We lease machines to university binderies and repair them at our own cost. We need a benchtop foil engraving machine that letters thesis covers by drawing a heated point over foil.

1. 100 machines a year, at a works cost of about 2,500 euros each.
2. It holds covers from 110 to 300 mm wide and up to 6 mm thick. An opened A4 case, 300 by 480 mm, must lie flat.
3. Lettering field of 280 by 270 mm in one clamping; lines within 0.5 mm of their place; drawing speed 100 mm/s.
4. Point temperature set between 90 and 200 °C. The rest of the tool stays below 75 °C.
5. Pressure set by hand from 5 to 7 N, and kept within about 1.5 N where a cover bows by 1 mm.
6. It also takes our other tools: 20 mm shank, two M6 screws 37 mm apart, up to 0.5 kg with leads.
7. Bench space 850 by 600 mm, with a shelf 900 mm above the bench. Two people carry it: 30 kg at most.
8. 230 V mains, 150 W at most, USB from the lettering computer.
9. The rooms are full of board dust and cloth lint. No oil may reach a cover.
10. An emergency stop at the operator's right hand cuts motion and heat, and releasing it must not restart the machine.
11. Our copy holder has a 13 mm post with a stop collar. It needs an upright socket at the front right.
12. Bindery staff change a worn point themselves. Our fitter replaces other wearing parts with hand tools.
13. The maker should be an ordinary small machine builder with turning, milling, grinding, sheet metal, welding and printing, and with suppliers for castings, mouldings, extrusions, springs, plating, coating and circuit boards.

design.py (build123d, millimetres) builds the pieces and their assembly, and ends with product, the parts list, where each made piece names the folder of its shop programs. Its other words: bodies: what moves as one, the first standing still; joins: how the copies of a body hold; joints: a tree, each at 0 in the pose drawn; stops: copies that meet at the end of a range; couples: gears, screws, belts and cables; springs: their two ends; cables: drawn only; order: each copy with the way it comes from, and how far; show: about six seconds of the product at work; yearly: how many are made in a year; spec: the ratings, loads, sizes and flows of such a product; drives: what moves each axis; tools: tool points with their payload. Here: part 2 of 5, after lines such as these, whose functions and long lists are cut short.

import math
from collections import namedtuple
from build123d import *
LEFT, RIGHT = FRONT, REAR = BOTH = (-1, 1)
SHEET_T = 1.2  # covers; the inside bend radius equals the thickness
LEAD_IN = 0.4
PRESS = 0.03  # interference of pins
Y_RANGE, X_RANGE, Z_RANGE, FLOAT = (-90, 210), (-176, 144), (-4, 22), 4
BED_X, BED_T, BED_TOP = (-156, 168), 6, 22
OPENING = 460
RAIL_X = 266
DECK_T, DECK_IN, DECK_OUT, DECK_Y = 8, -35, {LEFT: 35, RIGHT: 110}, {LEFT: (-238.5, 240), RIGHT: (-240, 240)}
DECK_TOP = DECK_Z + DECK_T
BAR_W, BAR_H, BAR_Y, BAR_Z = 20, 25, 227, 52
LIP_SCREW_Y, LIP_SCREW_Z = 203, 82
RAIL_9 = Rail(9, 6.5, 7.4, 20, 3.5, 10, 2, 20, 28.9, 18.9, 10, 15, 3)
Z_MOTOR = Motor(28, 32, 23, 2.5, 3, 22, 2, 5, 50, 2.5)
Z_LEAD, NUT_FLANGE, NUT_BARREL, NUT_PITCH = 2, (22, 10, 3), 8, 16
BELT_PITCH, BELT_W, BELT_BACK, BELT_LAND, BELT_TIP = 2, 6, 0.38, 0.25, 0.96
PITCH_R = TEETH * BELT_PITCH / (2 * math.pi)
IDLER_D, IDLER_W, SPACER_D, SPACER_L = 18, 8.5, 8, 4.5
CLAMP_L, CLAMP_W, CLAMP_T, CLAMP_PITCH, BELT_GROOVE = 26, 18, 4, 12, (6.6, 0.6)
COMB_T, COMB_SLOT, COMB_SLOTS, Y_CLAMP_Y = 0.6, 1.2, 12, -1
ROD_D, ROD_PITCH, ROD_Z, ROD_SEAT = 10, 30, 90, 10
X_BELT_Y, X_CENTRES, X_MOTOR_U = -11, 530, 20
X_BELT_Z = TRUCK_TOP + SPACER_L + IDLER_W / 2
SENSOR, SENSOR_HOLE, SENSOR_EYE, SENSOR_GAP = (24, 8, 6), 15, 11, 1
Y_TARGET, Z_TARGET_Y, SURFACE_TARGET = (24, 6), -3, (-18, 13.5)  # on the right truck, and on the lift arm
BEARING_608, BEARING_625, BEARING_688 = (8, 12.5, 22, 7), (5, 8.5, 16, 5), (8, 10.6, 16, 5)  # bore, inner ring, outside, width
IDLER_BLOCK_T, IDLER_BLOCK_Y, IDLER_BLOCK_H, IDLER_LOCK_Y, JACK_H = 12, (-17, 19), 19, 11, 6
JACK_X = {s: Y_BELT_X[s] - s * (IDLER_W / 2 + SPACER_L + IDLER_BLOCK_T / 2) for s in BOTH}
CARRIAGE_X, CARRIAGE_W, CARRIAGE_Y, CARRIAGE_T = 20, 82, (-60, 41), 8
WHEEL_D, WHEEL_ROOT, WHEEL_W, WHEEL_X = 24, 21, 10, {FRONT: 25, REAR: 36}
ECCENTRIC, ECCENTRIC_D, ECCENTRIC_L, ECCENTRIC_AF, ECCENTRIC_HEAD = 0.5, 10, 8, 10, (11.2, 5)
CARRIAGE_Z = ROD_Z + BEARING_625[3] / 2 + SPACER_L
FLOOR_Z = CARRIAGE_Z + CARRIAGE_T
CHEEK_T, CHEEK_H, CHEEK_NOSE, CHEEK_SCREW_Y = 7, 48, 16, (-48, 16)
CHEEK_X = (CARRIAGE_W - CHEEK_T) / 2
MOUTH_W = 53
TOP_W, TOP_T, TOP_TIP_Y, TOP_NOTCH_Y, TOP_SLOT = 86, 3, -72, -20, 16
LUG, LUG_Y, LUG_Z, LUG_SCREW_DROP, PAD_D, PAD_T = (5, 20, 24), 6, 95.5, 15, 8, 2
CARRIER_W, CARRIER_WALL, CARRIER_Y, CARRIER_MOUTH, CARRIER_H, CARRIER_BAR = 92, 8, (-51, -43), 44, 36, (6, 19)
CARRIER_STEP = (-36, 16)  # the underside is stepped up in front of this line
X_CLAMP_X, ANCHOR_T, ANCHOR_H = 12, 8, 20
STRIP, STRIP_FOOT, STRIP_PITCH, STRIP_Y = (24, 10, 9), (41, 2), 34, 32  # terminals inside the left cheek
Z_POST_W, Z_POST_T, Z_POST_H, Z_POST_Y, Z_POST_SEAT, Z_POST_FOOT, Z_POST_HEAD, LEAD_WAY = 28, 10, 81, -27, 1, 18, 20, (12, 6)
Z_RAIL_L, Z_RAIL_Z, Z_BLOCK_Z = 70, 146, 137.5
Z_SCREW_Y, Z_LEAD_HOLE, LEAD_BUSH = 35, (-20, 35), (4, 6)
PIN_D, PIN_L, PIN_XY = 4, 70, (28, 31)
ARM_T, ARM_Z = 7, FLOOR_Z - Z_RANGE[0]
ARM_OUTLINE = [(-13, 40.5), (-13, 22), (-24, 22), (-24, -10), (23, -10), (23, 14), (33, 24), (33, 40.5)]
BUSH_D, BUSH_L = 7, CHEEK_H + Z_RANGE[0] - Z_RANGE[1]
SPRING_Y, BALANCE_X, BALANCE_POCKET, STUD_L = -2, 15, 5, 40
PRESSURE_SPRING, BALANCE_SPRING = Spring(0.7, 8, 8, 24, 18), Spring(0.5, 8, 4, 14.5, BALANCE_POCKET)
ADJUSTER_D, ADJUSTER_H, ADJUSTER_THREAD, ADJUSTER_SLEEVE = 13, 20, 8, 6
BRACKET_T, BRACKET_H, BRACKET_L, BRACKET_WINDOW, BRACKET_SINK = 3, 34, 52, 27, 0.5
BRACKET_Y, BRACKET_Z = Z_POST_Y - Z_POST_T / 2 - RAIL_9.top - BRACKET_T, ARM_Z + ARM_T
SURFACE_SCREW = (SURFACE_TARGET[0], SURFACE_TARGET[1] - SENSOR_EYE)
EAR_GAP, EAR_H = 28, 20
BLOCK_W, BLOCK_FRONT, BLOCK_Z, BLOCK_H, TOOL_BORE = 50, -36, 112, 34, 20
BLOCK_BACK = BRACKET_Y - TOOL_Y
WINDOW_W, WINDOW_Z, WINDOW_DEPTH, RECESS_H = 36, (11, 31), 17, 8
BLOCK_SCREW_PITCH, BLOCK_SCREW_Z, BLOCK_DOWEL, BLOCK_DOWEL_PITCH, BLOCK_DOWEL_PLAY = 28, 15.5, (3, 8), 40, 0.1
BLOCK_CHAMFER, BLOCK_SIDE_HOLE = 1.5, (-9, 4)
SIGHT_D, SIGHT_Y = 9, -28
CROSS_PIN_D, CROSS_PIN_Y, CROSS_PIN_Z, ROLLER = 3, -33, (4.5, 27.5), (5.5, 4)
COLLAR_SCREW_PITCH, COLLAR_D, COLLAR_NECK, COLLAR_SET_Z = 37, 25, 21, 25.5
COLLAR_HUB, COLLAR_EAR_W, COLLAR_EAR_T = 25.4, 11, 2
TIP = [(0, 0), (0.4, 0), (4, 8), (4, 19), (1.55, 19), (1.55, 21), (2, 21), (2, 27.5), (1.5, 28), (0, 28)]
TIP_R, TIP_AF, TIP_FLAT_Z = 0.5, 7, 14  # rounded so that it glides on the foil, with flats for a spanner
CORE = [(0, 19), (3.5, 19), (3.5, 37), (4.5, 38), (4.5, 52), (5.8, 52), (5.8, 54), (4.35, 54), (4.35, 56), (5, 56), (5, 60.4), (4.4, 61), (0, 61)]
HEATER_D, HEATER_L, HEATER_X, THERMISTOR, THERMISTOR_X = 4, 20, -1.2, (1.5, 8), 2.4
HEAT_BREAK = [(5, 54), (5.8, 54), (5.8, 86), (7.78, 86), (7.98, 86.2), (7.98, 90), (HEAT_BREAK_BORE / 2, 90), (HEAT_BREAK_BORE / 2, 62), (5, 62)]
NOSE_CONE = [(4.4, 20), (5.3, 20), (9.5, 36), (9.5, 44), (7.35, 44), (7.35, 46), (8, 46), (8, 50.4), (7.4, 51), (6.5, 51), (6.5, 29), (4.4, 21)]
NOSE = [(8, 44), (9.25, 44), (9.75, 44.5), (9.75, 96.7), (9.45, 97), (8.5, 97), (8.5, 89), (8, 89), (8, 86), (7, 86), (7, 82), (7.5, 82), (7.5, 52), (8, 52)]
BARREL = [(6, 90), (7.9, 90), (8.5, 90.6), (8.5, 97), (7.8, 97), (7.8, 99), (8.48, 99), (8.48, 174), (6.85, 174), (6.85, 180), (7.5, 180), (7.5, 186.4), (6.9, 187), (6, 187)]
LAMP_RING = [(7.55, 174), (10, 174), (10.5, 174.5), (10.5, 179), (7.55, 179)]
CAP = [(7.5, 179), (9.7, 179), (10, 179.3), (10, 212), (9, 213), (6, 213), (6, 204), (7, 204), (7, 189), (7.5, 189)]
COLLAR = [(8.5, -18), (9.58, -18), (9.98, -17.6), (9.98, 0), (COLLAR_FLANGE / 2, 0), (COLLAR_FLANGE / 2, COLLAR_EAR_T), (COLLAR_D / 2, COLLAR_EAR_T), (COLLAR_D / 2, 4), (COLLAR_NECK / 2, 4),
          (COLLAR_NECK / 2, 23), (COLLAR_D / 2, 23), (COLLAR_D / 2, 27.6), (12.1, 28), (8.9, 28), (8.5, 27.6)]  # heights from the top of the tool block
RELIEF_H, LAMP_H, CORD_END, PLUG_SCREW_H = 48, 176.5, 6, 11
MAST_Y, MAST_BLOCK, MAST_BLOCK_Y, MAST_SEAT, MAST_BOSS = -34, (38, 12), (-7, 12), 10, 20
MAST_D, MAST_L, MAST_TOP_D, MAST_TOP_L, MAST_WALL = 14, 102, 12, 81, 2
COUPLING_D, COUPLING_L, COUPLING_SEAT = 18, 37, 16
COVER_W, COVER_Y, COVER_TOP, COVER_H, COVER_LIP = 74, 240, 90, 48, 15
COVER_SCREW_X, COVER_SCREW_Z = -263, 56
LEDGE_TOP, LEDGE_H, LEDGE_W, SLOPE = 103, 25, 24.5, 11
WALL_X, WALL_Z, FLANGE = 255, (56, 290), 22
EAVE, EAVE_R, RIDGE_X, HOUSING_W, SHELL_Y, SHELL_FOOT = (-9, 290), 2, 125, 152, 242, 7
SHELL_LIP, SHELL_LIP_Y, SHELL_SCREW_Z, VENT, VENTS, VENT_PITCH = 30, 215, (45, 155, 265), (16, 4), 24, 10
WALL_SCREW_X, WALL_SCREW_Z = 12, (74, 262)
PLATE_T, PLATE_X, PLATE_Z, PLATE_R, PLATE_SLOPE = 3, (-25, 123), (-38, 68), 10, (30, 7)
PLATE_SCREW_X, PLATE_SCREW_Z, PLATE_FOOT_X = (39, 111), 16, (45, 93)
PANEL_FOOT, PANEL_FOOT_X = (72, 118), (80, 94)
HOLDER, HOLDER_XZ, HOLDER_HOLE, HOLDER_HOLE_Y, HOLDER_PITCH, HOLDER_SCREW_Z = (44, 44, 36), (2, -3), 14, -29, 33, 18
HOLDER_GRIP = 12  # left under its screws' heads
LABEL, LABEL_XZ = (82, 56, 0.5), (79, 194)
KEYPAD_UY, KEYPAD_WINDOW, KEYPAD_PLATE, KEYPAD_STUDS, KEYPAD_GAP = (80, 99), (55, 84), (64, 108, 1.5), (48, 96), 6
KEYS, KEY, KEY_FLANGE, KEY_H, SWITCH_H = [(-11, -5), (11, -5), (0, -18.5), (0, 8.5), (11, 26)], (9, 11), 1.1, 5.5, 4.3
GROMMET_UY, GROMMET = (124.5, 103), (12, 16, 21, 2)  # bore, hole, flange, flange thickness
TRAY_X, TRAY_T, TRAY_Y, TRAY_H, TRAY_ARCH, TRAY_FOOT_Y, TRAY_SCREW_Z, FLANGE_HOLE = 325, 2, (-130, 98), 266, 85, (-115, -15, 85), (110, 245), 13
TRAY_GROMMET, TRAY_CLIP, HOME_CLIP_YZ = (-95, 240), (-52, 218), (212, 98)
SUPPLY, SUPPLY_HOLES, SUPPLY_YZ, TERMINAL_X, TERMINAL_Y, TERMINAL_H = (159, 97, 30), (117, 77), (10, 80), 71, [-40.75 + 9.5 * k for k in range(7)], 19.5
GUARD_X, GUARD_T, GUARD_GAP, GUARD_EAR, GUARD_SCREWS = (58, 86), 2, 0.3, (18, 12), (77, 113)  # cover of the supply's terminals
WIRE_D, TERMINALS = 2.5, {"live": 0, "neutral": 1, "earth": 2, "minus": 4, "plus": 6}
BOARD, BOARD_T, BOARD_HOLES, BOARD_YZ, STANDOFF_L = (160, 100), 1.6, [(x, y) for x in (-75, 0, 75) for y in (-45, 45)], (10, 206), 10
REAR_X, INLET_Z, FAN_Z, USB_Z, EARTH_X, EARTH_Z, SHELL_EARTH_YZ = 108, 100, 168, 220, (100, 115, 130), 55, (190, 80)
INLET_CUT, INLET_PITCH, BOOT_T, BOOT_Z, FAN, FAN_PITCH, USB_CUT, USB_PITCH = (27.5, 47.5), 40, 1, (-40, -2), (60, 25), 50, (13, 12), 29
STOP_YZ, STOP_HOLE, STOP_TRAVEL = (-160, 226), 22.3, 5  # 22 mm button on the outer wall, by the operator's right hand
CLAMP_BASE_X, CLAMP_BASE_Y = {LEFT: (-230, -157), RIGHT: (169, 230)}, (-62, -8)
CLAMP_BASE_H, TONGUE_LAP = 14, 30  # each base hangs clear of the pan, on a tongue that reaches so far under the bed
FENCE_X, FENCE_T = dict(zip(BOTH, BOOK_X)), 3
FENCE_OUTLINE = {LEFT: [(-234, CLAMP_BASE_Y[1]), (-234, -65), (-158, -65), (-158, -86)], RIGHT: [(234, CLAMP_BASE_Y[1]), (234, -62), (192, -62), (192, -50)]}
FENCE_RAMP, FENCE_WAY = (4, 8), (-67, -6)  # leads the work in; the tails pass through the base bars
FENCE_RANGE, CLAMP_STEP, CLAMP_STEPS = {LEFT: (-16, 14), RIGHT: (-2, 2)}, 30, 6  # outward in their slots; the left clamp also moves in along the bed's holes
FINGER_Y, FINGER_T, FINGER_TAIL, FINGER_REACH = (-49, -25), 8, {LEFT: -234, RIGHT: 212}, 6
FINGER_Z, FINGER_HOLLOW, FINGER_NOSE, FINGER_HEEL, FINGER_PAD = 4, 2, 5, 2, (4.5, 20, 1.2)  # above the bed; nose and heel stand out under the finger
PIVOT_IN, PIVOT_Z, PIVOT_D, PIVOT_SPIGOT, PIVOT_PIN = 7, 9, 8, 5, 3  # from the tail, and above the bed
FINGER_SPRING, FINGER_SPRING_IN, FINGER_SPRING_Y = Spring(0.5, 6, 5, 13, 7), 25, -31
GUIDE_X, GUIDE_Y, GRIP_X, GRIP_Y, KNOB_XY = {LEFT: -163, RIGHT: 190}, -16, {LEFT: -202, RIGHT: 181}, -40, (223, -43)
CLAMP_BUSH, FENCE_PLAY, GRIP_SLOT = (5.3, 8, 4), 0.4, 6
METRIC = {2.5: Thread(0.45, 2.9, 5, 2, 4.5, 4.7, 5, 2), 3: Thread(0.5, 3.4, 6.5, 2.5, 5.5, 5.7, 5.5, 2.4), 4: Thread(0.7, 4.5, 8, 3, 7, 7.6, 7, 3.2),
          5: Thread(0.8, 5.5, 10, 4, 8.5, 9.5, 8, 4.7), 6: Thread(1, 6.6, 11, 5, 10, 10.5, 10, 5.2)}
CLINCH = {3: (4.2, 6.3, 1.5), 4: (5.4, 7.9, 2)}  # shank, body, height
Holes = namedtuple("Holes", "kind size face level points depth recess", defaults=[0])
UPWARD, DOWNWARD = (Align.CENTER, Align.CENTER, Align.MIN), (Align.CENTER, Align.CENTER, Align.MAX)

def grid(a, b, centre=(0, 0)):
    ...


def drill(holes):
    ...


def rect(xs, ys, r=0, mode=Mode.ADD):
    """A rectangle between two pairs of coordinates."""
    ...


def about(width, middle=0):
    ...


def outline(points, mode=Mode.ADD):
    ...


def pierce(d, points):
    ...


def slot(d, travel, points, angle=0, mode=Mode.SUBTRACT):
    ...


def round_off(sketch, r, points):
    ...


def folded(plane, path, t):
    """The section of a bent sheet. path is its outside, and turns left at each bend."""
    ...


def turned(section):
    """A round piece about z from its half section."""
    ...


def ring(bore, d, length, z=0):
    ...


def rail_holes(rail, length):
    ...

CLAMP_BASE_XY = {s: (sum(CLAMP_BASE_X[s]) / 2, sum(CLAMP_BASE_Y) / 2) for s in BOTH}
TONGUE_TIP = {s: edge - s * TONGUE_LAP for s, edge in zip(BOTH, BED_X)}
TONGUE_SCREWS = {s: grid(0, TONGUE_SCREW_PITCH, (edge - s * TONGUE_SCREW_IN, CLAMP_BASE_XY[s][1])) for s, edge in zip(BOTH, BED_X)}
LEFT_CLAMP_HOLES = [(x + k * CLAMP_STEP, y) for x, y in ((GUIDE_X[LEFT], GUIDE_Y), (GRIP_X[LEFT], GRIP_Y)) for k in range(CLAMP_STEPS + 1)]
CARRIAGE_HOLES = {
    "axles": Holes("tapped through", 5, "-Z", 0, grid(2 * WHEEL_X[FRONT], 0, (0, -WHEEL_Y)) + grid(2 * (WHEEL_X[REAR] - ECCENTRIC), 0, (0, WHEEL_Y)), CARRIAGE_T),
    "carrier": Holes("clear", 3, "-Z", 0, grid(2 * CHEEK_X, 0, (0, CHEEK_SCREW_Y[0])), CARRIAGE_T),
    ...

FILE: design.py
def make_carriage_base(holes=CARRIAGE_HOLES):
    with BuildPart() as base:
        with BuildSketch() as face:
            tail = about(Z_MOTOR.side + 4)
            rect(about(CARRIAGE_W), CARRIAGE_Y, 1)
            rect(tail, about(Z_MOTOR.side + 4, Z_SCREW_Y), 3)  # carries the Z motor
            round_off(face, 5.5, [(x, CARRIAGE_Y[1]) for x in tail])
            rect(about(MOUTH_W), about(2 * CHEEK_NOSE, CARRIAGE_Y[0]), 6, Mode.SUBTRACT)
        extrude(amount=CARRIAGE_T)
        with BuildSketch(Plane.XY.offset(CARRIAGE_T)):  # the shoulders of this seat square the Z post
            rect(about(Z_POST_W + 9), about(Z_POST_T + 0.1, Z_POST_Y), 4.5)
        extrude(amount=-Z_POST_SEAT, mode=Mode.SUBTRACT)
        drill(holes)
    return base.part


CHEEK_HOLES = {
    "top": Holes("tapped", 3, "+Z", CHEEK_H / 2, [(0, y) for y in CHEEK_SCREW_Y], 9),
    "foot": Holes("tapped", 3, "-Z", -CHEEK_H / 2, [(0, y) for y in CHEEK_SCREW_Y], 9),
    "side": Holes("tapped through", 3, "-X", -CHEEK_T / 2, grid(0, 2 * LUG_SCREW_DROP, (LUG_Y, 0)), CHEEK_T),
    "sensor": Holes("tapped", 3, "-X", -CHEEK_T / 2, [(Z_TARGET_Y + SENSOR_EYE, FLOOR_Z + CHEEK_H / 2 - (ARM_Z + ARM_T / 2 + Z_RANGE[1]))], 4.8),
    "terminals": Holes("tapped", 3, "-X", -CHEEK_T / 2, grid(0, STRIP_PITCH, (STRIP_Y, 0)), 4.8),
    "rear": Holes("tapped", 3, "+Y", CARRIAGE_Y[1], [(0, 0)], 7)}


def make_cheek(holes=CHEEK_HOLES):
    """The right one; turned over it is the left."""
    with BuildPart() as cheek:
        with BuildSketch() as face:
            rect(about(CHEEK_T), CARRIAGE_Y)
            rect((MOUTH_W / 2 - CHEEK_X, 0), (CARRIAGE_Y[0], CARRIAGE_Y[0] + CHEEK_NOSE))
            round_off(face, 6.5, [(-CHEEK_T / 2, CARRIAGE_Y[0] + CHEEK_NOSE)])
        extrude(amount=CHEEK_H / 2, both=True)
        drill(holes)
    return cheek.part


TOP_HOLES = {"cheeks": Holes("sunk", 3, "+Z", TOP_T, [(s * CHEEK_X, y) for s in BOTH for y in CHEEK_SCREW_Y], TOP_T)}


def make_top_plate(holes=TOP_HOLES):
    with BuildPart() as plate:
        with BuildSketch() as face:
            half = [(MOUTH_W / 2, TOP_NOTCH_Y), (MOUTH_W / 2, TOP_TIP_Y), (TOP_W / 2, CARRIAGE_Y[0]), (TOP_W / 2, CARRIAGE_Y[1] + SHEET_T)]
            outline(half + [(-x, y) for x, y in half[::-1]])
            fillet(face.vertices(), 1.5)
            slot(TOP_SLOT, 2 * (SPRING_Y - TOP_NOTCH_Y), [(0, TOP_NOTCH_Y)], 90)  # way to the adjuster and for the leads
            pierce(PIN_D + 0.6, [PIN_XY])
        extrude(amount=TOP_T)
        drill(holes)
    return plate.part


def make_carriage_cover():
    with BuildPart() as cover:
        with BuildSketch():
            RectangleRounded(CHEEK_H - 1, CARRIAGE_W, 1)
            pierce(METRIC[3].clear, grid(0, 2 * CHEEK_X))
        extrude(amount=SHEET_T)
    return cover.part


LUG_HOLES = {"screw": Holes("sunk", 3, "+X", LUG[0], [(0, FLOOR_Z + CHEEK_H / 2 - LUG_SCREW_DROP - LUG_Z)], LUG[0])}


def make_side_lug(holes=LUG_HOLES):
    """Carries the rubber pad that ends the X travel."""
    with BuildPart() as lug:
        with BuildSketch(Plane.YZ):
            rect(about(LUG[1]), (0, LUG[2]), 1)
        extrude(amount=LUG[0])
        drill(holes)
    return lug.part


CARRIER_Z = CARRIAGE_Z - CARRIER_H
CARRIER_BACK = X_BELT_Y - PITCH_R + BELT_TIP - COMB_T
CARRIER_HOLES = {
    "screws": Holes("clear", 3, "-Z", CARRIER_STEP[1], CARRIAGE_HOLES["carrier"].points, CARRIER_H - CARRIER_STEP[1]),
    "anchor": Holes("clear", 3, "-Y", CARRIER_BACK - CARRIER_BAR[0], grid(0, CLAMP_PITCH, (X_CLAMP_X, X_BELT_Z - CARRIER_Z)), CARRIER_BAR[0])}


def make_belt_carrier(holes=CARRIER_HOLES, grooved=True):
    """Hangs under the carriage, guards the front wheels and holds the belt on its low rear bar."""
    with BuildPart() as carrier:
        with BuildSketch() as plan:
            rect(about(CARRIER_W), (CARRIER_Y[0], CARRIER_BACK))
            round_off(plan, 1, grid(CARRIER_W, 0, (0, CARRIER_Y[0])))
            rect(about(CARRIER_MOUTH), (CARRIER_Y[0] - 10, CARRIER_BACK - CARRIER_BAR[0]), 6.5, Mode.SUBTRACT)
        extrude(amount=CARRIER_H)
        with BuildSketch(Plane.XY.offset(CARRIER_BAR[1])):
            rect(about(CARRIER_W - 2 * CARRIER_WALL), (CARRIER_Y[1], 0), 6.5)
            rect(about(CARRIER_W), (-(ROD_PITCH + ROD_D) / 2 - 1, 0))
        extrude(amount=CARRIER_H, mode=Mode.SUBTRACT)
        with BuildSketch():
            rect(about(CARRIER_W), (CARRIER_Y[0], CARRIER_STEP[0]))
        extrude(amount=CARRIER_STEP[1], mode=Mode.SUBTRACT)
        if grooved:  # for the belt's back
            with BuildSketch(Plane.XZ.offset(-CARRIER_BACK)):
                rect(about(CARRIER_W), about(BELT_GROOVE[0], X_BELT_Z - CARRIER_Z))
            extrude(amount=BELT_GROOVE[1], mode=Mode.SUBTRACT)
        drill(holes)
    return carrier.part


ANCHOR_HOLES = {"screws": Holes("tapped through", 3, "-Y", 0, grid(0, CLAMP_PITCH, (X_CLAMP_X, 0)), ANCHOR_T)}


def make_belt_anchor(holes=ANCHOR_HOLES):
    """Two screws, turned from the front, draw it and the comb onto the X belt's ends. Its right end is the X home target."""
    with BuildPart() as anchor:
        with BuildSketch():
            rect((X_CLAMP_X - CLAMP_L / 2, CARRIER_W / 2), (0, ANCHOR_T))
        extrude(amount=ANCHOR_H / 2, both=True)
        drill(holes)
    return anchor.part


WHEEL_SEAT, WHEEL_LIP, WHEEL_SEAT_Z = BEARING_625[2] - 0.08, BEARING_625[2] - 0.6, (-BEARING_625[3] / 2, BEARING_625[3] / 2 + 0.05)  # 625 bearing, pressed in past a lip
WHEEL = [(7, -WHEEL_W / 2), (WHEEL_D / 2, -WHEEL_W / 2), (WHEEL_D / 2, WHEEL_W / 2), (WHEEL_SEAT / 2 + LEAD_IN, WHEEL_W / 2), (WHEEL_LIP / 2, WHEEL_SEAT_Z[1] + 0.8),
         (WHEEL_LIP / 2, WHEEL_SEAT_Z[1]), (WHEEL_SEAT / 2, WHEEL_SEAT_Z[1]), (WHEEL_SEAT / 2, WHEEL_SEAT_Z[0]), (7, WHEEL_SEAT_Z[0])]
GROOVE_R = ROD_D / 2 + 0.1


def make_wheel():
    with BuildPart() as wheel:
        with BuildSketch(Plane.XZ):
            outline(WHEEL)
            pierce(2 * GROOVE_R, [(WHEEL_ROOT / 2 + GROOVE_R, 0)])
        revolve(axis=Axis.Z)
    return wheel.part


JOURNAL_R, JOURNAL_L = BEARING_688[0] / 2 - 0.01, BEARING_688[3] - 0.2  # 688 bearing; the axle screw clamps its inner ring
ECCENTRIC_BUSH = [(0, -ECCENTRIC_L), (ECCENTRIC_HEAD[0] / 2, -ECCENTRIC_L), (ECCENTRIC_HEAD[0] / 2, ECCENTRIC_HEAD[1] - ECCENTRIC_L), (ECCENTRIC_D / 2 - 0.1, ECCENTRIC_HEAD[1] - ECCENTRIC_L),
                  (ECCENTRIC_D / 2 - 0.1, 0), (JOURNAL_R, 0), (JOURNAL_R, JOURNAL_L - 0.3), (JOURNAL_R - 0.3, JOURNAL_L), (0, JOURNAL_L)]
ECCENTRIC_HOLES = {"axle": Holes("drilled", 5.1, "-Z", -ECCENTRIC_L, [(-ECCENTRIC, 0)], ECCENTRIC_L + JOURNAL_L)}
ECCENTRIC_SPACER = [(2.55, 0), (ECCENTRIC_D / 2, 0), (ECCENTRIC_D / 2, SPACER_L), (2.55, SPACER_L)]


def make_eccentric_bush(holes=ECCENTRIC_HOLES):
    """Its hexagon hangs free under a rear wheel, where a spanner reaches it from behind."""
    with BuildPart() as bush:
        add(turned(ECCENTRIC_BUSH))
        with BuildSketch():
            RegularPolygon(ECCENTRIC_AF / 2, 6, major_radius=False)
        extrude(amount=ECCENTRIC_L, both=True, mode=Mode.INTERSECT)
        drill(holes)
    return bush.part


def make_eccentric_spacer():
    return turned(ECCENTRIC_SPACER)


Z_POST_HOLES = {
    "foot": Holes("tapped", 4, "-Z", -Z_POST_SEAT, grid(Z_POST_FOOT, 0), 10),
    "head": Holes("tapped", 3, "+Z", Z_POST_H, grid(Z_POST_HEAD, 0), 9),
    "rail": Holes("tapped through", 3, "-Y", -Z_POST_T / 2, [(0, Z_RAIL_Z - FLOOR_Z + rail_holes(RAIL_9, Z_RAIL_L)[k]) for k in (0, 2, 3)], Z_POST_T)}  # size 9 rail


def make_z_post(holes=Z_POST_HOLES):
    with BuildPart() as post:
        with BuildSketch(Plane.XZ):
            rect(about(Z_POST_W), (-Z_POST_SEAT, Z_POST_H))
            rect(about(LEAD_WAY[0]), about(2 * LEAD_WAY[1], Z_POST_H), 3.5, Mode.SUBTRACT)
        extrude(amount=Z_POST_T / 2, both=True)
        drill(holes)
    return post.part


ARM_HOLES = {
    "nut": Holes("drilled", NUT_BARREL + 0.2, "+Z", ARM_T, [(0, Z_SCREW_Y)], ARM_T),
    "flange": Holes("tapped through", 2.5, "+Z", ARM_T, grid(NUT_PITCH, 0, (0, Z_SCREW_Y)), ARM_T),
    "bush": Holes("reamed", BUSH_D, "+Z", ARM_T, [PIN_XY], ARM_T),
    "stud": Holes("tapped through", 4, "+Z", ARM_T, [(0, SPRING_Y)], ARM_T),
    "surface target": Holes("tapped through", 4, "+Z", ARM_T, [SURFACE_TARGET], ARM_T),
    "sensor screw": Holes("clear", 4, "+Z", ARM_T, [SURFACE_SCREW], ARM_T),
    "home target": Holes("tapped", 3, "-X", min(ARM_OUTLINE)[0], [(Z_TARGET_Y, ARM_T / 2)], 7)}


def make_lift_arm(holes=ARM_HOLES):
    with BuildPart() as arm:
        with BuildSketch() as face:
            outline(ARM_OUTLINE)
            fillet(face.vertices(), 3.5)
        extrude(amount=ARM_T)
        with Locations((BALANCE_X, SPRING_Y, ARM_T)):
            Hole(BALANCE_SPRING.outer / 2 + 0.5, BALANCE_POCKET)
        drill(holes)
    return arm.part


LIFT_BUSH = [(PIN_D / 2 + 0.075, 0), (BUSH_D / 2 - 0.2, 0), (BUSH_D / 2 + 0.04, 0.6), (BUSH_D / 2 + 0.04, ARM_T), (BUSH_D / 2 + 1, ARM_T), (BUSH_D / 2 + 1, BUSH_L), (PIN_D / 2 + 0.075, BUSH_L)]


def make_lift_bush():
    """Acetal runs dry at a friction of 0.2, where the arm would lock at 0.39. Its top is the upper Z stop."""
    return turned(LIFT_BUSH)


ADJUSTER = [(2.15, FLOAT - PRESSURE_SPRING.fitted), (ADJUSTER_SLEEVE / 2, FLOAT - PRESSURE_SPRING.fitted), (ADJUSTER_SLEEVE / 2, 0), (ADJUSTER_D / 2, 0),
            (ADJUSTER_D / 2, ADJUSTER_H - 0.5), (ADJUSTER_D / 2 - 0.5, ADJUSTER_H), (2.15, ADJUSTER_H), (2.15, ADJUSTER_THREAD), (2, ADJUSTER_THREAD), (2, 0), (2.15, 0)]


def make_adjuster():
    """Knurled nut that stands 23 out of the top plate when the stylus is lifted. Its sleeve guides the spring and ends the float."""
    return turned(ADJUSTER)


def coil(spring):
    return ring(spring.outer - 2 * spring.wire, spring.outer, spring.fitted)


def make_pressure_spring():
    return coil(PRESSURE_SPRING)


def make_balance_spring():
    return coil(BALANCE_SPRING)


BRACKET_HOLES = {
    "rail": Holes("sunk", 3, "-Y", 0, grid(RAIL_9.across, RAIL_9.along, (0, Z_BLOCK_Z - BRACKET_Z)), BRACKET_T, BRACKET_SINK),  # size 9 rail carriage
    "block": Holes("tapped through", 3, "-Y", 0, grid(BLOCK_SCREW_PITCH, 0, (0, BLOCK_Z + BLOCK_SCREW_Z - BRACKET_Z)), BRACKET_T),
    "dowels": Holes("reamed", BLOCK_DOWEL[0] + BLOCK_DOWEL_PLAY, "-Y", 0, grid(BLOCK_DOWEL_PITCH, 0, (0, BLOCK_Z + BLOCK_SCREW_Z - BRACKET_Z)), BRACKET_T),
    "stud": Holes("clear", 4, "-Z", 0, [(0, SPRING_Y - BRACKET_Y)], BRACKET_T),
    "sensor": Holes("tapped through", 3, "-Z", 0, [(SURFACE_SCREW[0], SURFACE_SCREW[1] - BRACKET_Y)], BRACKET_T)}


def make_float_bracket(holes=BRACKET_HOLES):
    with BuildPart() as bracket:
        extrude(folded(Plane.YZ, [(0, BRACKET_H + EAR_H), (0, 0), (BRACKET_L, 0)], BRACKET_T), BLOCK_W / 2, both=True)
        with BuildSketch(Plane.XZ):
            rect(about(EAR_GAP), about(2 * EAR_H, BRACKET_H + EAR_H), 1.5)
        extrude(amount=-BRACKET_T, mode=Mode.SUBTRACT)
        with BuildSketch():  # the Z post passes through here
            rect(about(Z_POST_W + 2), about(2 * BRACKET_WINDOW), 1.5)
        extrude(amount=2 * BRACKET_T + 0.5, mode=Mode.SUBTRACT)
        drill(holes)
    return bracket.part


BLOCK_HOLES = {
    "bore": Holes("reamed", TOOL_BORE, "+Z", BLOCK_H, [(0, 0)], BLOCK_H),
    "collar": Holes("tapped", 6, "+Z", BLOCK_H, grid(COLLAR_SCREW_PITCH, 0), 12),
    "sight": Holes("drilled", SIGHT_D, "+Z", BLOCK_H, [(0, SIGHT_Y)], BLOCK_H - WINDOW_Z[1]),
    "bracket": Holes("clear", 3, "-Y", BLOCK_FRONT + WINDOW_DEPTH, grid(BLOCK_SCREW_PITCH, 0, (0, BLOCK_SCREW_Z)), BLOCK_BACK - BLOCK_FRONT - WINDOW_DEPTH),
    "dowels": Holes("dowel", BLOCK_DOWEL[0] - PRESS, "+Y", BLOCK_BACK, grid(BLOCK_DOWEL_PITCH, 0, (0, BLOCK_SCREW_Z)), BLOCK_DOWEL[1] - BRACKET_T),
    "side": Holes("tapped", 3, "-X", -BLOCK_W / 2, [BLOCK_SIDE_HOLE], 6),
    "pins": Holes("reamed", CROSS_PIN_D - PRESS, "+X", BLOCK_W / 2, [(CROSS_PIN_Y, z) for z in CROSS_PIN_Z], (BLOCK_W - WINDOW_W) / 2 + 2),
    "far pins": Holes("drilled", CROSS_PIN_D + 0.2, "-X", -BLOCK_W / 2, [(CROSS_PIN_Y, z) for z in CROSS_PIN_Z], (BLOCK_W - WINDOW_W) / 2 + 2)}


def make_tool_block(holes=BLOCK_HOLES, chamfered=True):
    with BuildPart() as block:
        with BuildSketch():
            rect(about(BLOCK_W), (BLOCK_FRONT, BLOCK_BACK), 1)
        extrude(amount=BLOCK_H)
        if chamfered:
            with BuildSketch(Plane.YZ):
                outline([(BLOCK_FRONT, BLOCK_H - BLOCK_CHAMFER), (BLOCK_FRONT + BLOCK_CHAMFER, BLOCK_H), (BLOCK_FRONT, BLOCK_H)])
            extrude(amount=BLOCK_W / 2, both=True, mode=Mode.SUBTRACT)
        with BuildSketch(Plane.XZ.offset(-BLOCK_FRONT)):  # round corners
            rect(about(WINDOW_W), WINDOW_Z, 3.2)
            rect(about(WINDOW_W), about(2 * RECESS_H), 3.2)
        extrude(amount=-WINDOW_DEPTH, mode=Mode.SUBTRACT)
        drill(holes)
    return block.part


PIN_SLEEVE = [(d / 2, e * ROLLER[1] / 2) for d, e in ((CROSS_PIN_D - PRESS, -1), (ROLLER[0], -1), (ROLLER[0], 1), (CROSS_PIN_D - PRESS, 1))]


def make_pin_sleeve():
    return turned(PIN_SLEEVE)


COLLAR_HOLES = {"set": Holes("tapped through", 3, "+X", COLLAR_D / 2, [(0, COLLAR_SET_Z)], 5),
                "ears": Holes("clear", 6, "+Z", COLLAR_EAR_T, grid(COLLAR_SCREW_PITCH, 0), COLLAR_EAR_T)}


def make_collar(holes=COLLAR_HOLES):
    """Its two ears lie flat on the tool block, under the whole of each screw's head."""
    with BuildPart() as collar:
        add(turned(COLLAR))
        with BuildSketch() as flange:
            Circle(COLLAR_HUB / 2)
            SlotCenterToCenter(COLLAR_SCREW_PITCH, COLLAR_EAR_W)
            round_off(flange, 4.5, grid(COLLAR_HUB, COLLAR_EAR_W))
        extrude(amount=BLOCK_H, both=True, mode=Mode.INTERSECT)
        drill(holes)
    return collar.part


# ---------------------------------------------------------------- stylus and mast

CORE_FOOT, CORE_TOP = CORE[0][1], CORE[-1][1]
CORE_HOLES = {
    "tip": Holes("tapped", 4, "-Z", CORE_FOOT, [(0, 0)], 11),
    "heater": Holes("blind", HEATER_D, "+Z", CORE_TOP, [(HEATER_X, 0)], HEATER_L),  # 4 mm cartridge heater
    "thermistor": Holes("blind", THERMISTOR[0] + 0.1, "+Z", CORE_TOP, [(THERMISTOR_X, 0)], THERMISTOR[1])}


def make_stylus_tip():
    """Screws out for wear, or for another width of line."""
    with BuildPart() as tip:
        add(turned(TIP))
        fillet(tip.edges().sort_by(Axis.Z)[0], TIP_R)
        with Locations(*[(x, y, TIP_FLAT_Z) for x, y in grid(2 * TIP_AF, 0)]):
            Box(TIP_AF, TIP_AF, CORE_FOOT - TIP_FLAT_Z, align=UPWARD, mode=Mode.SUBTRACT)
    return tip.part


def make_stylus_core():
    with BuildPart() as core:
        add(turned(CORE))
        drill(CORE_HOLES)
        with Locations((HEATER_X, 0, CORE_TOP - HEATER_L)):  # the drill's point
            Cone(0, HEATER_D / 2, 0.3 * HEATER_D, align=DOWNWARD, mode=Mode.SUBTRACT)
    return core.part


def make_nose_cone():
    return turned(NOSE_CONE)


def make_nose():
    return turned(NOSE)


def make_heat_break():
    return turned(HEAT_BREAK)


BARREL_HOLES = {"lamp": Holes("drilled", 3.1, "-Y", -7, [(0, LAMP_H)], 2)}


def make_barrel():
    with BuildPart() as barrel:
        add(turned(BARREL))
        drill(BARREL_HOLES)
    return barrel.part


def make_lamp_ring():
    return turned(LAMP_RING)


def make_stylus_cap():
    return turned(CAP)


MAST_BLOCK_HOLES = {
    "way": Holes("drilled", MAST_D - 2, "+Z", MAST_BLOCK[1], [(0, 0)], MAST_BLOCK[1]),
    "mast": Holes("seat", MAST_D + 0.05, "+Z", MAST_BLOCK[1], [(0, 0)], MAST_SEAT),
    "post": Holes("counterbored", 3, "+Z", MAST_BLOCK[1], grid(Z_POST_HEAD, 0, (0, Z_POST_Y - MAST_Y)), MAST_BLOCK[1], 3.5),
    "set": Holes("tapped through", 4, "+X", MAST_BLOCK[0] / 2, [(0, MAST_BLOCK[1] - MAST_SEAT / 2)], (MAST_BLOCK[0] - MAST_D) / 2 + 1)}


def make_mast_block(holes=MAST_BLOCK_HOLES):
    with BuildPart() as block:
        with BuildSketch() as face:
            rect(about(MAST_BLOCK[0]), MAST_BLOCK_Y, 1)
            Circle(MAST_BOSS / 2)  # passes between the float bracket's ears
            round_off(face, 6.5, grid(MAST_D, 0, (0, MAST_BLOCK_Y[0])))
        extrude(amount=MAST_BLOCK[1])
        drill(holes)
    return block.part


def make_mast():
    return ring(MAST_D - 2 * MAST_WALL, MAST_D, MAST_L)


COUPLING = [(MAST_D / 2 + 0.05, 0), (COUPLING_D / 2 - 0.5, 0), (COUPLING_D / 2, 0.5), (COUPLING_D / 2, COUPLING_L - 0.5), (COUPLING_D / 2 - 0.5, COUPLING_L), (MAST_TOP_D / 2 + 0.05, COUPLING_L),
            (MAST_TOP_D / 2 + 0.05, COUPLING_L - COUPLING_SEAT), (MAST_D / 2 - MAST_WALL, COUPLING_L - COUPLING_SEAT), (MAST_D / 2 - MAST_WALL, COUPLING_SEAT), (MAST_D / 2 + 0.05, COUPLING_SEAT)]


def make_mast_coupling():
    return turned(COUPLING)


def make_mast_top():
    return ring(MAST_TOP_D - 2 * MAST_WALL, MAST_TOP_D, MAST_TOP_L)


# ---------------------------------------------------------------- covers and housing

BEND = 2 * SHEET_T  # what a square bend takes of each side
RISE = math.tan(math.radians(SLOPE))
RIDGE_Z = EAVE[1] + (RIDGE_X - EAVE[0]) * RISE
BEVEL_Z = RIDGE_Z - (HOUSING_W - RIDGE_X)
ROOF = Pos(EAVE[0], 0, EAVE[1]) * Rot(0, -SLOPE, 0)
LIP_HOLES = {"lip": Holes("clear", 4, "+X", 0, grid(2 * LIP_SCREW_Y, 0, (0, LIP_SCREW_Z - COVER_TOP)), SHEET_T),
             "end": Holes("clear", 4, "-Y", -COVER_Y, [(COVER_SCREW_X + OPENING / 2, COVER_SCREW_Z - COVER_TOP)], SHEET_T)}


def make_left_cover():
    """Its origin is the middle of the top's inner edge. Its rear face stands on the deck; the corners are butted, not welded."""
    rear_h = COVER_TOP - DECK_TOP
    with BuildPart() as cover:
        extrude(folded(Plane.YZ.offset(-BEND), [(COVER_Y, -rear_h), (COVER_Y, 0), (-COVER_Y, 0), (-COVER_Y, -COVER_H)], SHEET_T), 2 * BEND - COVER_W)
        extrude(folded(Plane.XZ, [(-COVER_W / 2, 0), (-COVER_W, 0), (-COVER_W, -COVER_H)], SHEET_T), COVER_Y - BEND - 0.3, both=True)
        extrude(folded(Plane.XZ, [(0, -COVER_LIP), (0, 0), (-COVER_W / 2, 0)], SHEET_T), BAR_Y - BAR_W / 2 - 1, both=True)
        for y, h in ((COVER_Y, rear_h), (SHEET_T - COVER_Y, COVER_H)):  # the end faces widen below their bends to close the corners
            with BuildSketch(Plane.XZ.offset(-y)):
                rect((-COVER_W, 0), (-h, -BEND - SHEET_T))
            extrude(amount=SHEET_T)
        drill(LIP_HOLES)
    return cover.part


LEDGE_HOLES = {"skirt": Holes("clear", 4, "-X", 0, grid(2 * LIP_SCREW_Y, 0, (0, LIP_SCREW_Z - LEDGE_TOP)), SHEET_T)}


def make_ledge():
    with BuildPart() as ledge:
        extrude(folded(Plane.XZ, [(LEDGE_W, LEDGE_W * RISE), (0, 0), (0, -LEDGE_H)], SHEET_T), COVER_Y - 0.3, both=True)
        drill(LEDGE_HOLES)
    return ledge.part


ENDWARD = {FRONT: "-Y", REAR: "+Y"}
WALL_SCREWS = [(WALL_SCREW_X, z) for z in WALL_SCREW_Z]
WALL_HOLES = {e: Holes("drilled", CLINCH[4][0], ENDWARD[-e], e * (COVER_Y - BEND), WALL_SCREWS, SHEET_T) for e in BOTH}


def make_inner_wall():
    y = COVER_Y - SHEET_T
    with BuildPart() as wall:
        extrude(folded(Plane.XY.offset(WALL_Z[0]), [(FLANGE, y), (0, y), (0, -y), (FLANGE, -y)], SHEET_T), WALL_Z[1] - WALL_Z[0])
        drill(WALL_HOLES)
    return wall.part


PLATE_SCREWS = [(x, PLATE_SCREW_Z) for x in PLATE_SCREW_X]
HOLDER_SCREWS = grid(HOLDER_PITCH, 0, (HOLDER_XZ[0], HOLDER_XZ[1] + HOLDER_SCREW_Z))
PANEL_HOLES = {e: {
    "wall": Holes("clear", 4, ENDWARD[e], 0, WALL_SCREWS, SHEET_T),
    "plate": Holes("drilled", CLINCH[3][0], ENDWARD[-e], -e * SHEET_T, PLATE_SCREWS, SHEET_T),
    "shell": Holes("drilled", CLINCH[4][0], "-X", HOUSING_W - BEND, [(-e * FLANGE_HOLE, z) for z in SHELL_SCREW_Z], SHEET_T)} for e in BOTH}
PANEL_HOLES[FRONT]["foot"] = Holes("clear", 4, "+Z", SHEET_T, [(x, FLANGE_HOLE) for x in PANEL_FOOT_X], SHEET_T)
PANEL_HOLES[FRONT]["holder"] = Holes("clear", 4, "-Y", 0, HOLDER_SCREWS[1:], SHEET_T)  # room for a screw's tip
PANEL_HOLES[REAR] |= {
    "tray": Holes("clear", 4, "+Y", 0, [(TRAY_X + TRAY_T - FLANGE_HOLE - WALL_X, z) for z in TRAY_SCREW_Z], SHEET_T),
    "inlet": Holes("drilled", CLINCH[3][0], "-Y", -SHEET_T, grid(INLET_PITCH, 0, (REAR_X, INLET_Z)), SHEET_T),
    "fan": Holes("clear", 4, "+Y", 0, grid(FAN_PITCH, FAN_PITCH, (REAR_X, FAN_Z)), SHEET_T),
    "usb": Holes("clear", 3, "+Y", 0, grid(USB_PITCH, 0, (REAR_X, USB_Z)), SHEET_T),
    "earth": Holes("drilled", 4, "-Y", -SHEET_T, [(x, EARTH_Z) for x in EARTH_X], SHEET_T)}


def end_panel(end):
    """Closes one end of the housing, with a flange for the shell; y = 0 is its outer face."""
    edge, step, under = HOUSING_W - SHEET_T - BEND, RAIL_X + DECK_OUT[RIGHT] - WALL_X, 1.5 * SHEET_T
    with BuildPart() as panel:
        with BuildSketch(Plane.XZ):
            outline([(0, BEND), (step, BEND), (step, SHELL_FOOT), (edge, SHELL_FOOT), (edge, RIDGE_Z + RIDGE_X - edge - under), (RIDGE_X, RIDGE_Z - under), (0, RIDGE_Z - RIDGE_X * RISE - under)])
            if end == FRONT:  # a key reaches the belt's jack screw here, behind the front plate
                slot(6, JACK_H, [(JACK_X[RIGHT] - WALL_X, JACK_H / 2)], 90)
        extrude(amount=end * SHEET_T)
        path = [(step, 0), (HOUSING_W - SHEET_T, 0), (HOUSING_W - SHEET_T, -end * FLANGE)]
        extrude(folded(Plane.XY.offset(SHELL_FOOT), path[::-end], SHEET_T), BEVEL_Z - SHELL_FOOT - under)
        if end == FRONT:  # foot
            extrude(folded(Plane.YZ.offset(PANEL_FOOT[0]), [(0, FLANGE), (0, 0), (FLANGE, 0)], SHEET_T), PANEL_FOOT[1] - PANEL_FOOT[0])
        drill(PANEL_HOLES[end])
    return panel.part


def make_front_panel():
    return end_panel(FRONT)

def make_rear_panel():
    with BuildPart() as panel:
        add(end_panel(REAR))
        with BuildSketch(Plane.XZ):
            rect(about(INLET_CUT[0], REAR_X), about(INLET_CUT[1], INLET_Z), 1)  # IEC C14 inlet with switch
            rect(about(USB_CUT[0], REAR_X), about(USB_CUT[1], USB_Z), 1)  # USB B socket
            for z in range(-21, 22, 7):  # fan grille
                slot(4, round(2 * math.sqrt(26**2 - z**2)), [(REAR_X, FAN_Z + z)], mode=Mode.ADD)
        extrude(amount=SHEET_T, mode=Mode.SUBTRACT)
    return panel.part


SHELL_HOLES = {"panels": Holes("clear", 4, "+X", HOUSING_W, [(e * (COVER_Y - FLANGE_HOLE), z) for e in BOTH for z in SHELL_SCREW_Z], SHEET_T),
               "stop": Holes("drilled", STOP_HOLE, "+X", HOUSING_W, [STOP_YZ], SHEET_T),
               "earth": Holes("drilled", 4, "-X", HOUSING_W - SHEET_T, [SHELL_EARTH_YZ], SHEET_T)}


def make_shell():
    """Roof, bevel and outer wall, with a slotted lip underneath that lets the air in."""
    with BuildPart() as shell:
        extrude(folded(Plane.XZ, [(HOUSING_W, SHELL_FOOT + BEND), (HOUSING_W, BEVEL_Z), (RIDGE_X, RIDGE_Z), EAVE], SHEET_T), SHELL_Y, both=True)
        fillet(shell.edges().filter_by(ROOF.z_axis).sort_by(Axis.X)[:2], EAVE_R)
        extrude(folded(Plane.XZ, [(HOUSING_W - SHELL_LIP, SHELL_FOOT), (HOUSING_W, SHELL_FOOT), (HOUSING_W, FLANGE)], SHEET_T), SHELL_LIP_Y, both=True)
        with BuildSketch(Plane.XY.offset(SHELL_FOOT)):
            with Locations((HOUSING_W - SHELL_LIP / 2 - SHEET_T, -SHELL_LIP_Y / 3)), GridLocations(0, VENT_PITCH, 1, VENTS):
                SlotOverall(*VENT)
        extrude(amount=SHEET_T, mode=Mode.SUBTRACT)
        with BuildSketch(Plane(ROOF)):
            with Locations(KEYPAD_UY):
                RectangleRounded(*KEYPAD_WINDOW, 3)
            with Locations(*grid(*KEYPAD_STUDS, KEYPAD_UY)):
                Circle(3 / 2)
            with Locations(GROMMET_UY):
                Circle(GROMMET[1] / 2)
        extrude(amount=-SHEET_T, mode=Mode.SUBTRACT)
        drill(SHELL_HOLES)
    return shell.part


PLATE_HOLES = {e: {"panel": Holes("clear", 3, ENDWARD[e], e * PLATE_T, PLATE_SCREWS, PLATE_T)} for e in BOTH}
PLATE_HOLES[FRONT]["holder"] = Holes("tapped through", 3, "-Y", -PLATE_T, HOLDER_SCREWS, PLATE_T)
PLATE_HOLES[REAR]["deck"] = Holes("sunk", 3, "+Y", PLATE_T, [(x, -DECK_T / 2) for x in PLATE_FOOT_X], PLATE_T)


def side_plate(end, holes):
    (x0, x1), (z0, z1) = PLATE_X, PLATE_Z
    with BuildPart() as plate:
        with BuildSketch(Plane.XZ) as face:
            outline([(x0, z0), (x1, z0), (x1, z1), (x0 + PLATE_SLOPE[0], z1), (x0, z1 - PLATE_SLOPE[1])])
            round_off(face, PLATE_R, [(x1, z0), (x1, z1)])
        extrude(amount=-end * PLATE_T)
        drill(holes)
    return plate.part


def make_front_plate(holes=PLATE_HOLES[FRONT]):
    return side_plate(FRONT, holes)


def make_rear_plate(holes=PLATE_HOLES[REAR]):
    return side_plate(REAR, holes)


HOLDER_HOLES = {"upright": Holes("drilled", HOLDER_HOLE, "+Z", HOLDER[2], [(0, HOLDER_HOLE_Y)], HOLDER[2]),
                "heads": Holes("pocket", METRIC[3].counterbore, "-Y", -HOLDER[1], grid(HOLDER_PITCH, 0, (0, HOLDER_SCREW_Z)), HOLDER[1] - HOLDER_GRIP),
                "screws": Holes("clear", 3, "-Y", -HOLDER_GRIP, grid(HOLDER_PITCH, 0, (0, HOLDER_SCREW_Z)), HOLDER_GRIP)}


def make_holed_block(holes=HOLDER_HOLES):
    with BuildPart() as block:
        with BuildSketch():
            rect(about(HOLDER[0]), (-HOLDER[1], 0), 1)
        extrude(amount=HOLDER[2])
        drill(holes)
    return block.part


def make_name_plate():
    with BuildPart() as plate:
        with BuildSketch():
            RectangleRounded(LABEL[1], LABEL[0], 1)
        extrude(amount=LABEL[2])
    return plate.part


def rhombus(grow=0, mode=Mode.ADD):
    """A key's outline, grown all round."""
    a, b = (half * (1 + grow * math.hypot(*KEY) / (KEY[0] * KEY[1])) for half in KEY)
    outline([(a, 0), (0, b), (-a, 0), (0, -b)], mode)


def make_keypad_plate():
    with BuildPart() as plate:
        with BuildSketch():
            RectangleRounded(*KEYPAD_PLATE[:2], 3)
            pierce(METRIC[3].clear, grid(*KEYPAD_STUDS))
            with Locations(*KEYS):
                rhombus(0.35, Mode.SUBTRACT)
        extrude(amount=KEYPAD_PLATE[2])
    return plate.part


def make_key():
    with BuildPart() as key:
        with BuildSketch():  # flange that keeps it under the plate
            rhombus(1.2)
        extrude(amount=KEY_FLANGE)
        with BuildSketch() as top:
            rhombus()
            fillet(top.vertices(), 1)
        extrude(amount=KEY_H)
        chamfer(key.edges().group_by(Axis.Z)[-1], 0.6)
    return key.part


def make_keypad_board():
    with BuildPart() as board:
        with BuildSketch():
            Rectangle(*KEYPAD_PLATE[:2])
            pierce(3.2, grid(*KEYPAD_STUDS))
        extrude(amount=BOARD_T)
    return board.part


def make_main_board():
    with BuildPart() as board:
        with BuildSketch():
            Rectangle(*BOARD)
            pierce(3.2, BOARD_HOLES)
        extrude(amount=BOARD_T)
    return board.part


GUARD_H = SUPPLY[2] + GUARD_GAP + GUARD_T
GUARD_HOLES = {"ears": Holes("clear", 3, "+Z", GUARD_T, grid(0, GUARD_SCREWS[1], (GUARD_SCREWS[0], 0)), GUARD_T),
               "wires": Holes("drilled", WIRE_D + 0.5, "+Z", GUARD_H, [(TERMINAL_X, TERMINAL_Y[k]) for k in TERMINALS.values()], GUARD_T)}


def make_terminal_cover():
    """Laps over the supply's case and, with the tray, shuts its terminals in on all sides. The origin is the supply's."""
    (x0, x1), inside = GUARD_X, SUPPLY[1] + 2 * GUARD_GAP
    with BuildPart() as cover:
        with BuildSketch(Plane.YZ.offset(x0)) as section:
            rect(about(inside + 2 * GUARD_T), (0, GUARD_H))
            fillet(section.vertices().group_by(Axis.Y)[-1], GUARD_T)
        extrude(amount=x1 - x0)
        with BuildSketch():
            rect((x1 - GUARD_EAR[0], x1), about(inside + 2 * (GUARD_T + GUARD_EAR[1])))
        extrude(amount=GUARD_T)
        with BuildSketch():
            rect((x0, x1 - GUARD_T), about(inside))
        extrude(amount=GUARD_H - GUARD_T, mode=Mode.SUBTRACT)
        drill(GUARD_HOLES)
    return cover.part


TRAY_END = COVER_Y - SHEET_T
TRAY_HOLES = {
    "foot": Holes("clear", 4, "+Z", TRAY_T, [(FLANGE_HOLE, y) for y in TRAY_FOOT_Y], TRAY_T),
    "panel": Holes("drilled", CLINCH[4][0], "-Y", TRAY_END - TRAY_T, [(TRAY_T - FLANGE_HOLE, z) for z in TRAY_SCREW_Z], TRAY_T),
    "supply": Holes("clear", 3, "-X", 0, grid(*SUPPLY_HOLES, SUPPLY_YZ), TRAY_T),
    "cover": Holes("drilled", CLINCH[3][0], "-X", 0, [(SUPPLY_YZ[0] + y, SUPPLY_YZ[1] + z) for y, z in GUARD_HOLES["ears"].points], TRAY_T),
    "clip": Holes("drilled", CLINCH[4][0], "+X", TRAY_T, [TRAY_CLIP], TRAY_T),
    "home clip": Holes("drilled", CLINCH[4][0], "-X", 0, [HOME_CLIP_YZ], TRAY_T),
    "board": Holes("drilled", CLINCH[3][0], "+X", TRAY_T, [(BOARD_YZ[0] + y, BOARD_YZ[1] + z) for y, z in BOARD_HOLES], TRAY_T),
    "grommet": Holes("drilled", GROMMET[1], "+X", TRAY_T, [TRAY_GROMMET], TRAY_T)}


def make_tray():
    bend = 2 * TRAY_T
    with BuildPart() as tray:
        with BuildSketch(Plane.YZ) as web:
            outline([(TRAY_Y[0], bend), (TRAY_Y[1], bend), (TRAY_Y[1], TRAY_ARCH), (TRAY_END - bend, TRAY_ARCH), (TRAY_END - bend, TRAY_H), (TRAY_Y[0], TRAY_H)])
            round_off(web, 6, [(TRAY_Y[1], TRAY_ARCH), (TRAY_Y[0], TRAY_H)])
        extrude(amount=TRAY_T)
        extrude(folded(Plane.XZ.offset(-TRAY_Y[1]), [(0, FLANGE), (0, 0), (FLANGE, 0)], TRAY_T), TRAY_Y[1] - TRAY_Y[0])
        extrude(folded(Plane.XY.offset(TRAY_ARCH), [(TRAY_T, TRAY_END - FLANGE), (TRAY_T, TRAY_END), (TRAY_T - FLANGE, TRAY_END)], TRAY_T), TRAY_H - TRAY_ARCH)
        drill(TRAY_HOLES)
    return tray.part


# ---------------------------------------------------------------- work clamps; the origin of base, fence and finger is over the middle of the base

def on_clamp(side, *points):
    return [(x - CLAMP_BASE_XY[side][0], y - CLAMP_BASE_XY[side][1]) for x, y in points]


TONGUE_T = CLAMP_BASE_H - BED_T
GUIDE_XY, GRIP_XY = ({s: (xs[s], y) for s in BOTH} for xs, y in ((GUIDE_X, GUIDE_Y), (GRIP_X, GRIP_Y)))
PIVOT_XY = {s: (FINGER_TAIL[s] - s * PIVOT_IN, GRIP_Y) for s in BOTH}
FINGER_SPRING_XY = {s: (FINGER_TAIL[s] - s * FINGER_SPRING_IN, FINGER_SPRING_Y) for s in BOTH}
FINGER_TIP = {s: FENCE_X[s] - s * FINGER_REACH for s in BOTH}
CLAMP_SCREWS = {LEFT: [p for p in LEFT_CLAMP_HOLES if p[0] < BED_X[0]], RIGHT: [GUIDE_XY[RIGHT], GRIP_XY[RIGHT], KNOB_XY]}
CLAMP_BASE_HOLES = {s: {
    "tongue": Holes("tapped through", 4, "+Z", TONGUE_T, on_clamp(s, *TONGUE_SCREWS[s]), TONGUE_T),
    "top": Holes("tapped through", 5, "+Z", CLAMP_BASE_H, on_clamp(s, *CLAMP_SCREWS[s]), CLAMP_BASE_H)} for s in BOTH}
# room for the left clamp's screws when it is moved in along the bed
CLAMP_BASE_HOLES[LEFT]["screw tips"] = Holes("clear", 5, "+Z", TONGUE_T, on_clamp(LEFT, *[p for p in LEFT_CLAMP_HOLES if BED_X[0] < p[0] < TONGUE_TIP[LEFT]]), TONGUE_T)


def clamp_base(side, holes):
    """Its tongue is screwed under the bed, so that the clamp's force closes through the bed and the clamp is levelled with it."""
    with BuildPart() as base:
        Box(CLAMP_BASE_X[side][1] - CLAMP_BASE_X[side][0], CLAMP_BASE_Y[1] - CLAMP_BASE_Y[0], CLAMP_BASE_H, align=UPWARD)
        with BuildSketch():
            rect(*zip(*on_clamp(side, (CLAMP_BASE_XY[side][0], CLAMP_BASE_Y[0]), (TONGUE_TIP[side], CLAMP_BASE_Y[1]))))
        extrude(amount=TONGUE_T)
        drill(holes)
    return base.part


def make_left_clamp_base(holes=CLAMP_BASE_HOLES[LEFT]):
    return clamp_base(LEFT, holes)


def make_right_clamp_base(holes=CLAMP_BASE_HOLES[RIGHT]):
    return clamp_base(RIGHT, holes)


def clamp_slots(side, width, screws, play=0):
    """Slots that let a fence or finger run through its range on these screws."""
    inward, outward = FENCE_RANGE[side]
    slot(width + play, outward - inward - play, on_clamp(side, *[(x - side * (inward + outward) / 2, y) for x, y in screws]))


FENCE_HOLES = {s: {"pivot": Holes("reamed", PIVOT_SPIGOT, "+Z", FENCE_T, on_clamp(s, PIVOT_XY[s]), FENCE_T)} for s in BOTH}


def fence(side, holes):
    x, front = FENCE_X[side], FENCE_OUTLINE[side][-1][1]
    with BuildPart() as plate:
        with BuildSketch() as face:
            outline(on_clamp(side, *FENCE_OUTLINE[side], (x + side * FENCE_RAMP[0], front), (x, front + FENCE_RAMP[1]), (x, CLAMP_BASE_Y[1])))
            fillet(face.vertices(), 1.5)
            clamp_slots(side, CLAMP_BUSH[1], [GUIDE_XY[side]], FENCE_PLAY)
            clamp_slots(side, GRIP_SLOT, [GRIP_XY[side], KNOB_XY] if side == RIGHT else [GRIP_XY[side]])
        extrude(amount=FENCE_T)
        drill(holes)
    return plate.part


def make_left_fence(holes=FENCE_HOLES[LEFT]):
    return fence(LEFT, holes)


def make_right_fence(holes=FENCE_HOLES[RIGHT]):
    return fence(RIGHT, holes)


PIVOT_H = FINGER_Z + FINGER_T - 0.2
PIVOT_POST = [(0, 0.2), (PIVOT_SPIGOT / 2 - 0.15, 0.2), ((PIVOT_SPIGOT + PRESS) / 2, 0.5), ((PIVOT_SPIGOT + PRESS) / 2, FENCE_T), (PIVOT_D / 2, FENCE_T), (PIVOT_D / 2, PIVOT_H), (0, PIVOT_H)]
PIVOT_HOLES = {"pin": Holes("drilled", PIVOT_PIN + 0.1, "-Y", -PIVOT_D / 2, [(0, PIVOT_Z)], PIVOT_D)}


def make_pivot_post():
    with BuildPart() as post:
        add(turned(PIVOT_POST))
        drill(PIVOT_HOLES)
    return post.part


FINGER_HOLES = {s: {
    "post": Holes("drilled", PIVOT_D + 1.2, "-Z", FINGER_HOLLOW, on_clamp(s, PIVOT_XY[s]), FINGER_T - FINGER_HOLLOW),
    "spring": Holes("pocket", FINGER_SPRING.outer + 1, "-Z", FINGER_HOLLOW, on_clamp(s, FINGER_SPRING_XY[s]), FENCE_T + FINGER_SPRING.fitted - FINGER_Z - FINGER_HOLLOW),
    "pin": Holes("reamed", PIVOT_PIN - PRESS, "-Y", FINGER_Y[0] - CLAMP_BASE_XY[s][1], [(PIVOT_XY[s][0] - CLAMP_BASE_XY[s][0], PIVOT_Z - FINGER_Z)], FINGER_Y[1] - FINGER_Y[0])} for s in BOTH}


def finger(side, holes):
    """Hinged on the fence at its tail: the screw presses its nose on the work and the fence on its base, and a spring opens it."""
    tip, tail = FINGER_TIP[side], FINGER_TAIL[side]
    with BuildPart() as bar:
        with BuildSketch():
            rect(*zip(*on_clamp(side, (tip, FINGER_Y[0]), (tail, FINGER_Y[1]))), 1.5)
            clamp_slots(side, GRIP_SLOT, [GRIP_XY[side]])
        extrude(amount=FINGER_T)
        with BuildSketch():
            rect(*zip(*on_clamp(side, (tip + side * FINGER_NOSE, FINGER_Y[0]), (tail - side * FINGER_HEEL, FINGER_Y[1]))))
        extrude(amount=FINGER_HOLLOW, mode=Mode.SUBTRACT)
        drill(holes)
    return bar.part


def make_left_finger(holes=FINGER_HOLES[LEFT]):
    return finger(LEFT, holes)


def make_right_finger(holes=FINGER_HOLES[RIGHT]):
    return finger(RIGHT, holes)


def make_finger_spring():
    return coil(FINGER_SPRING)
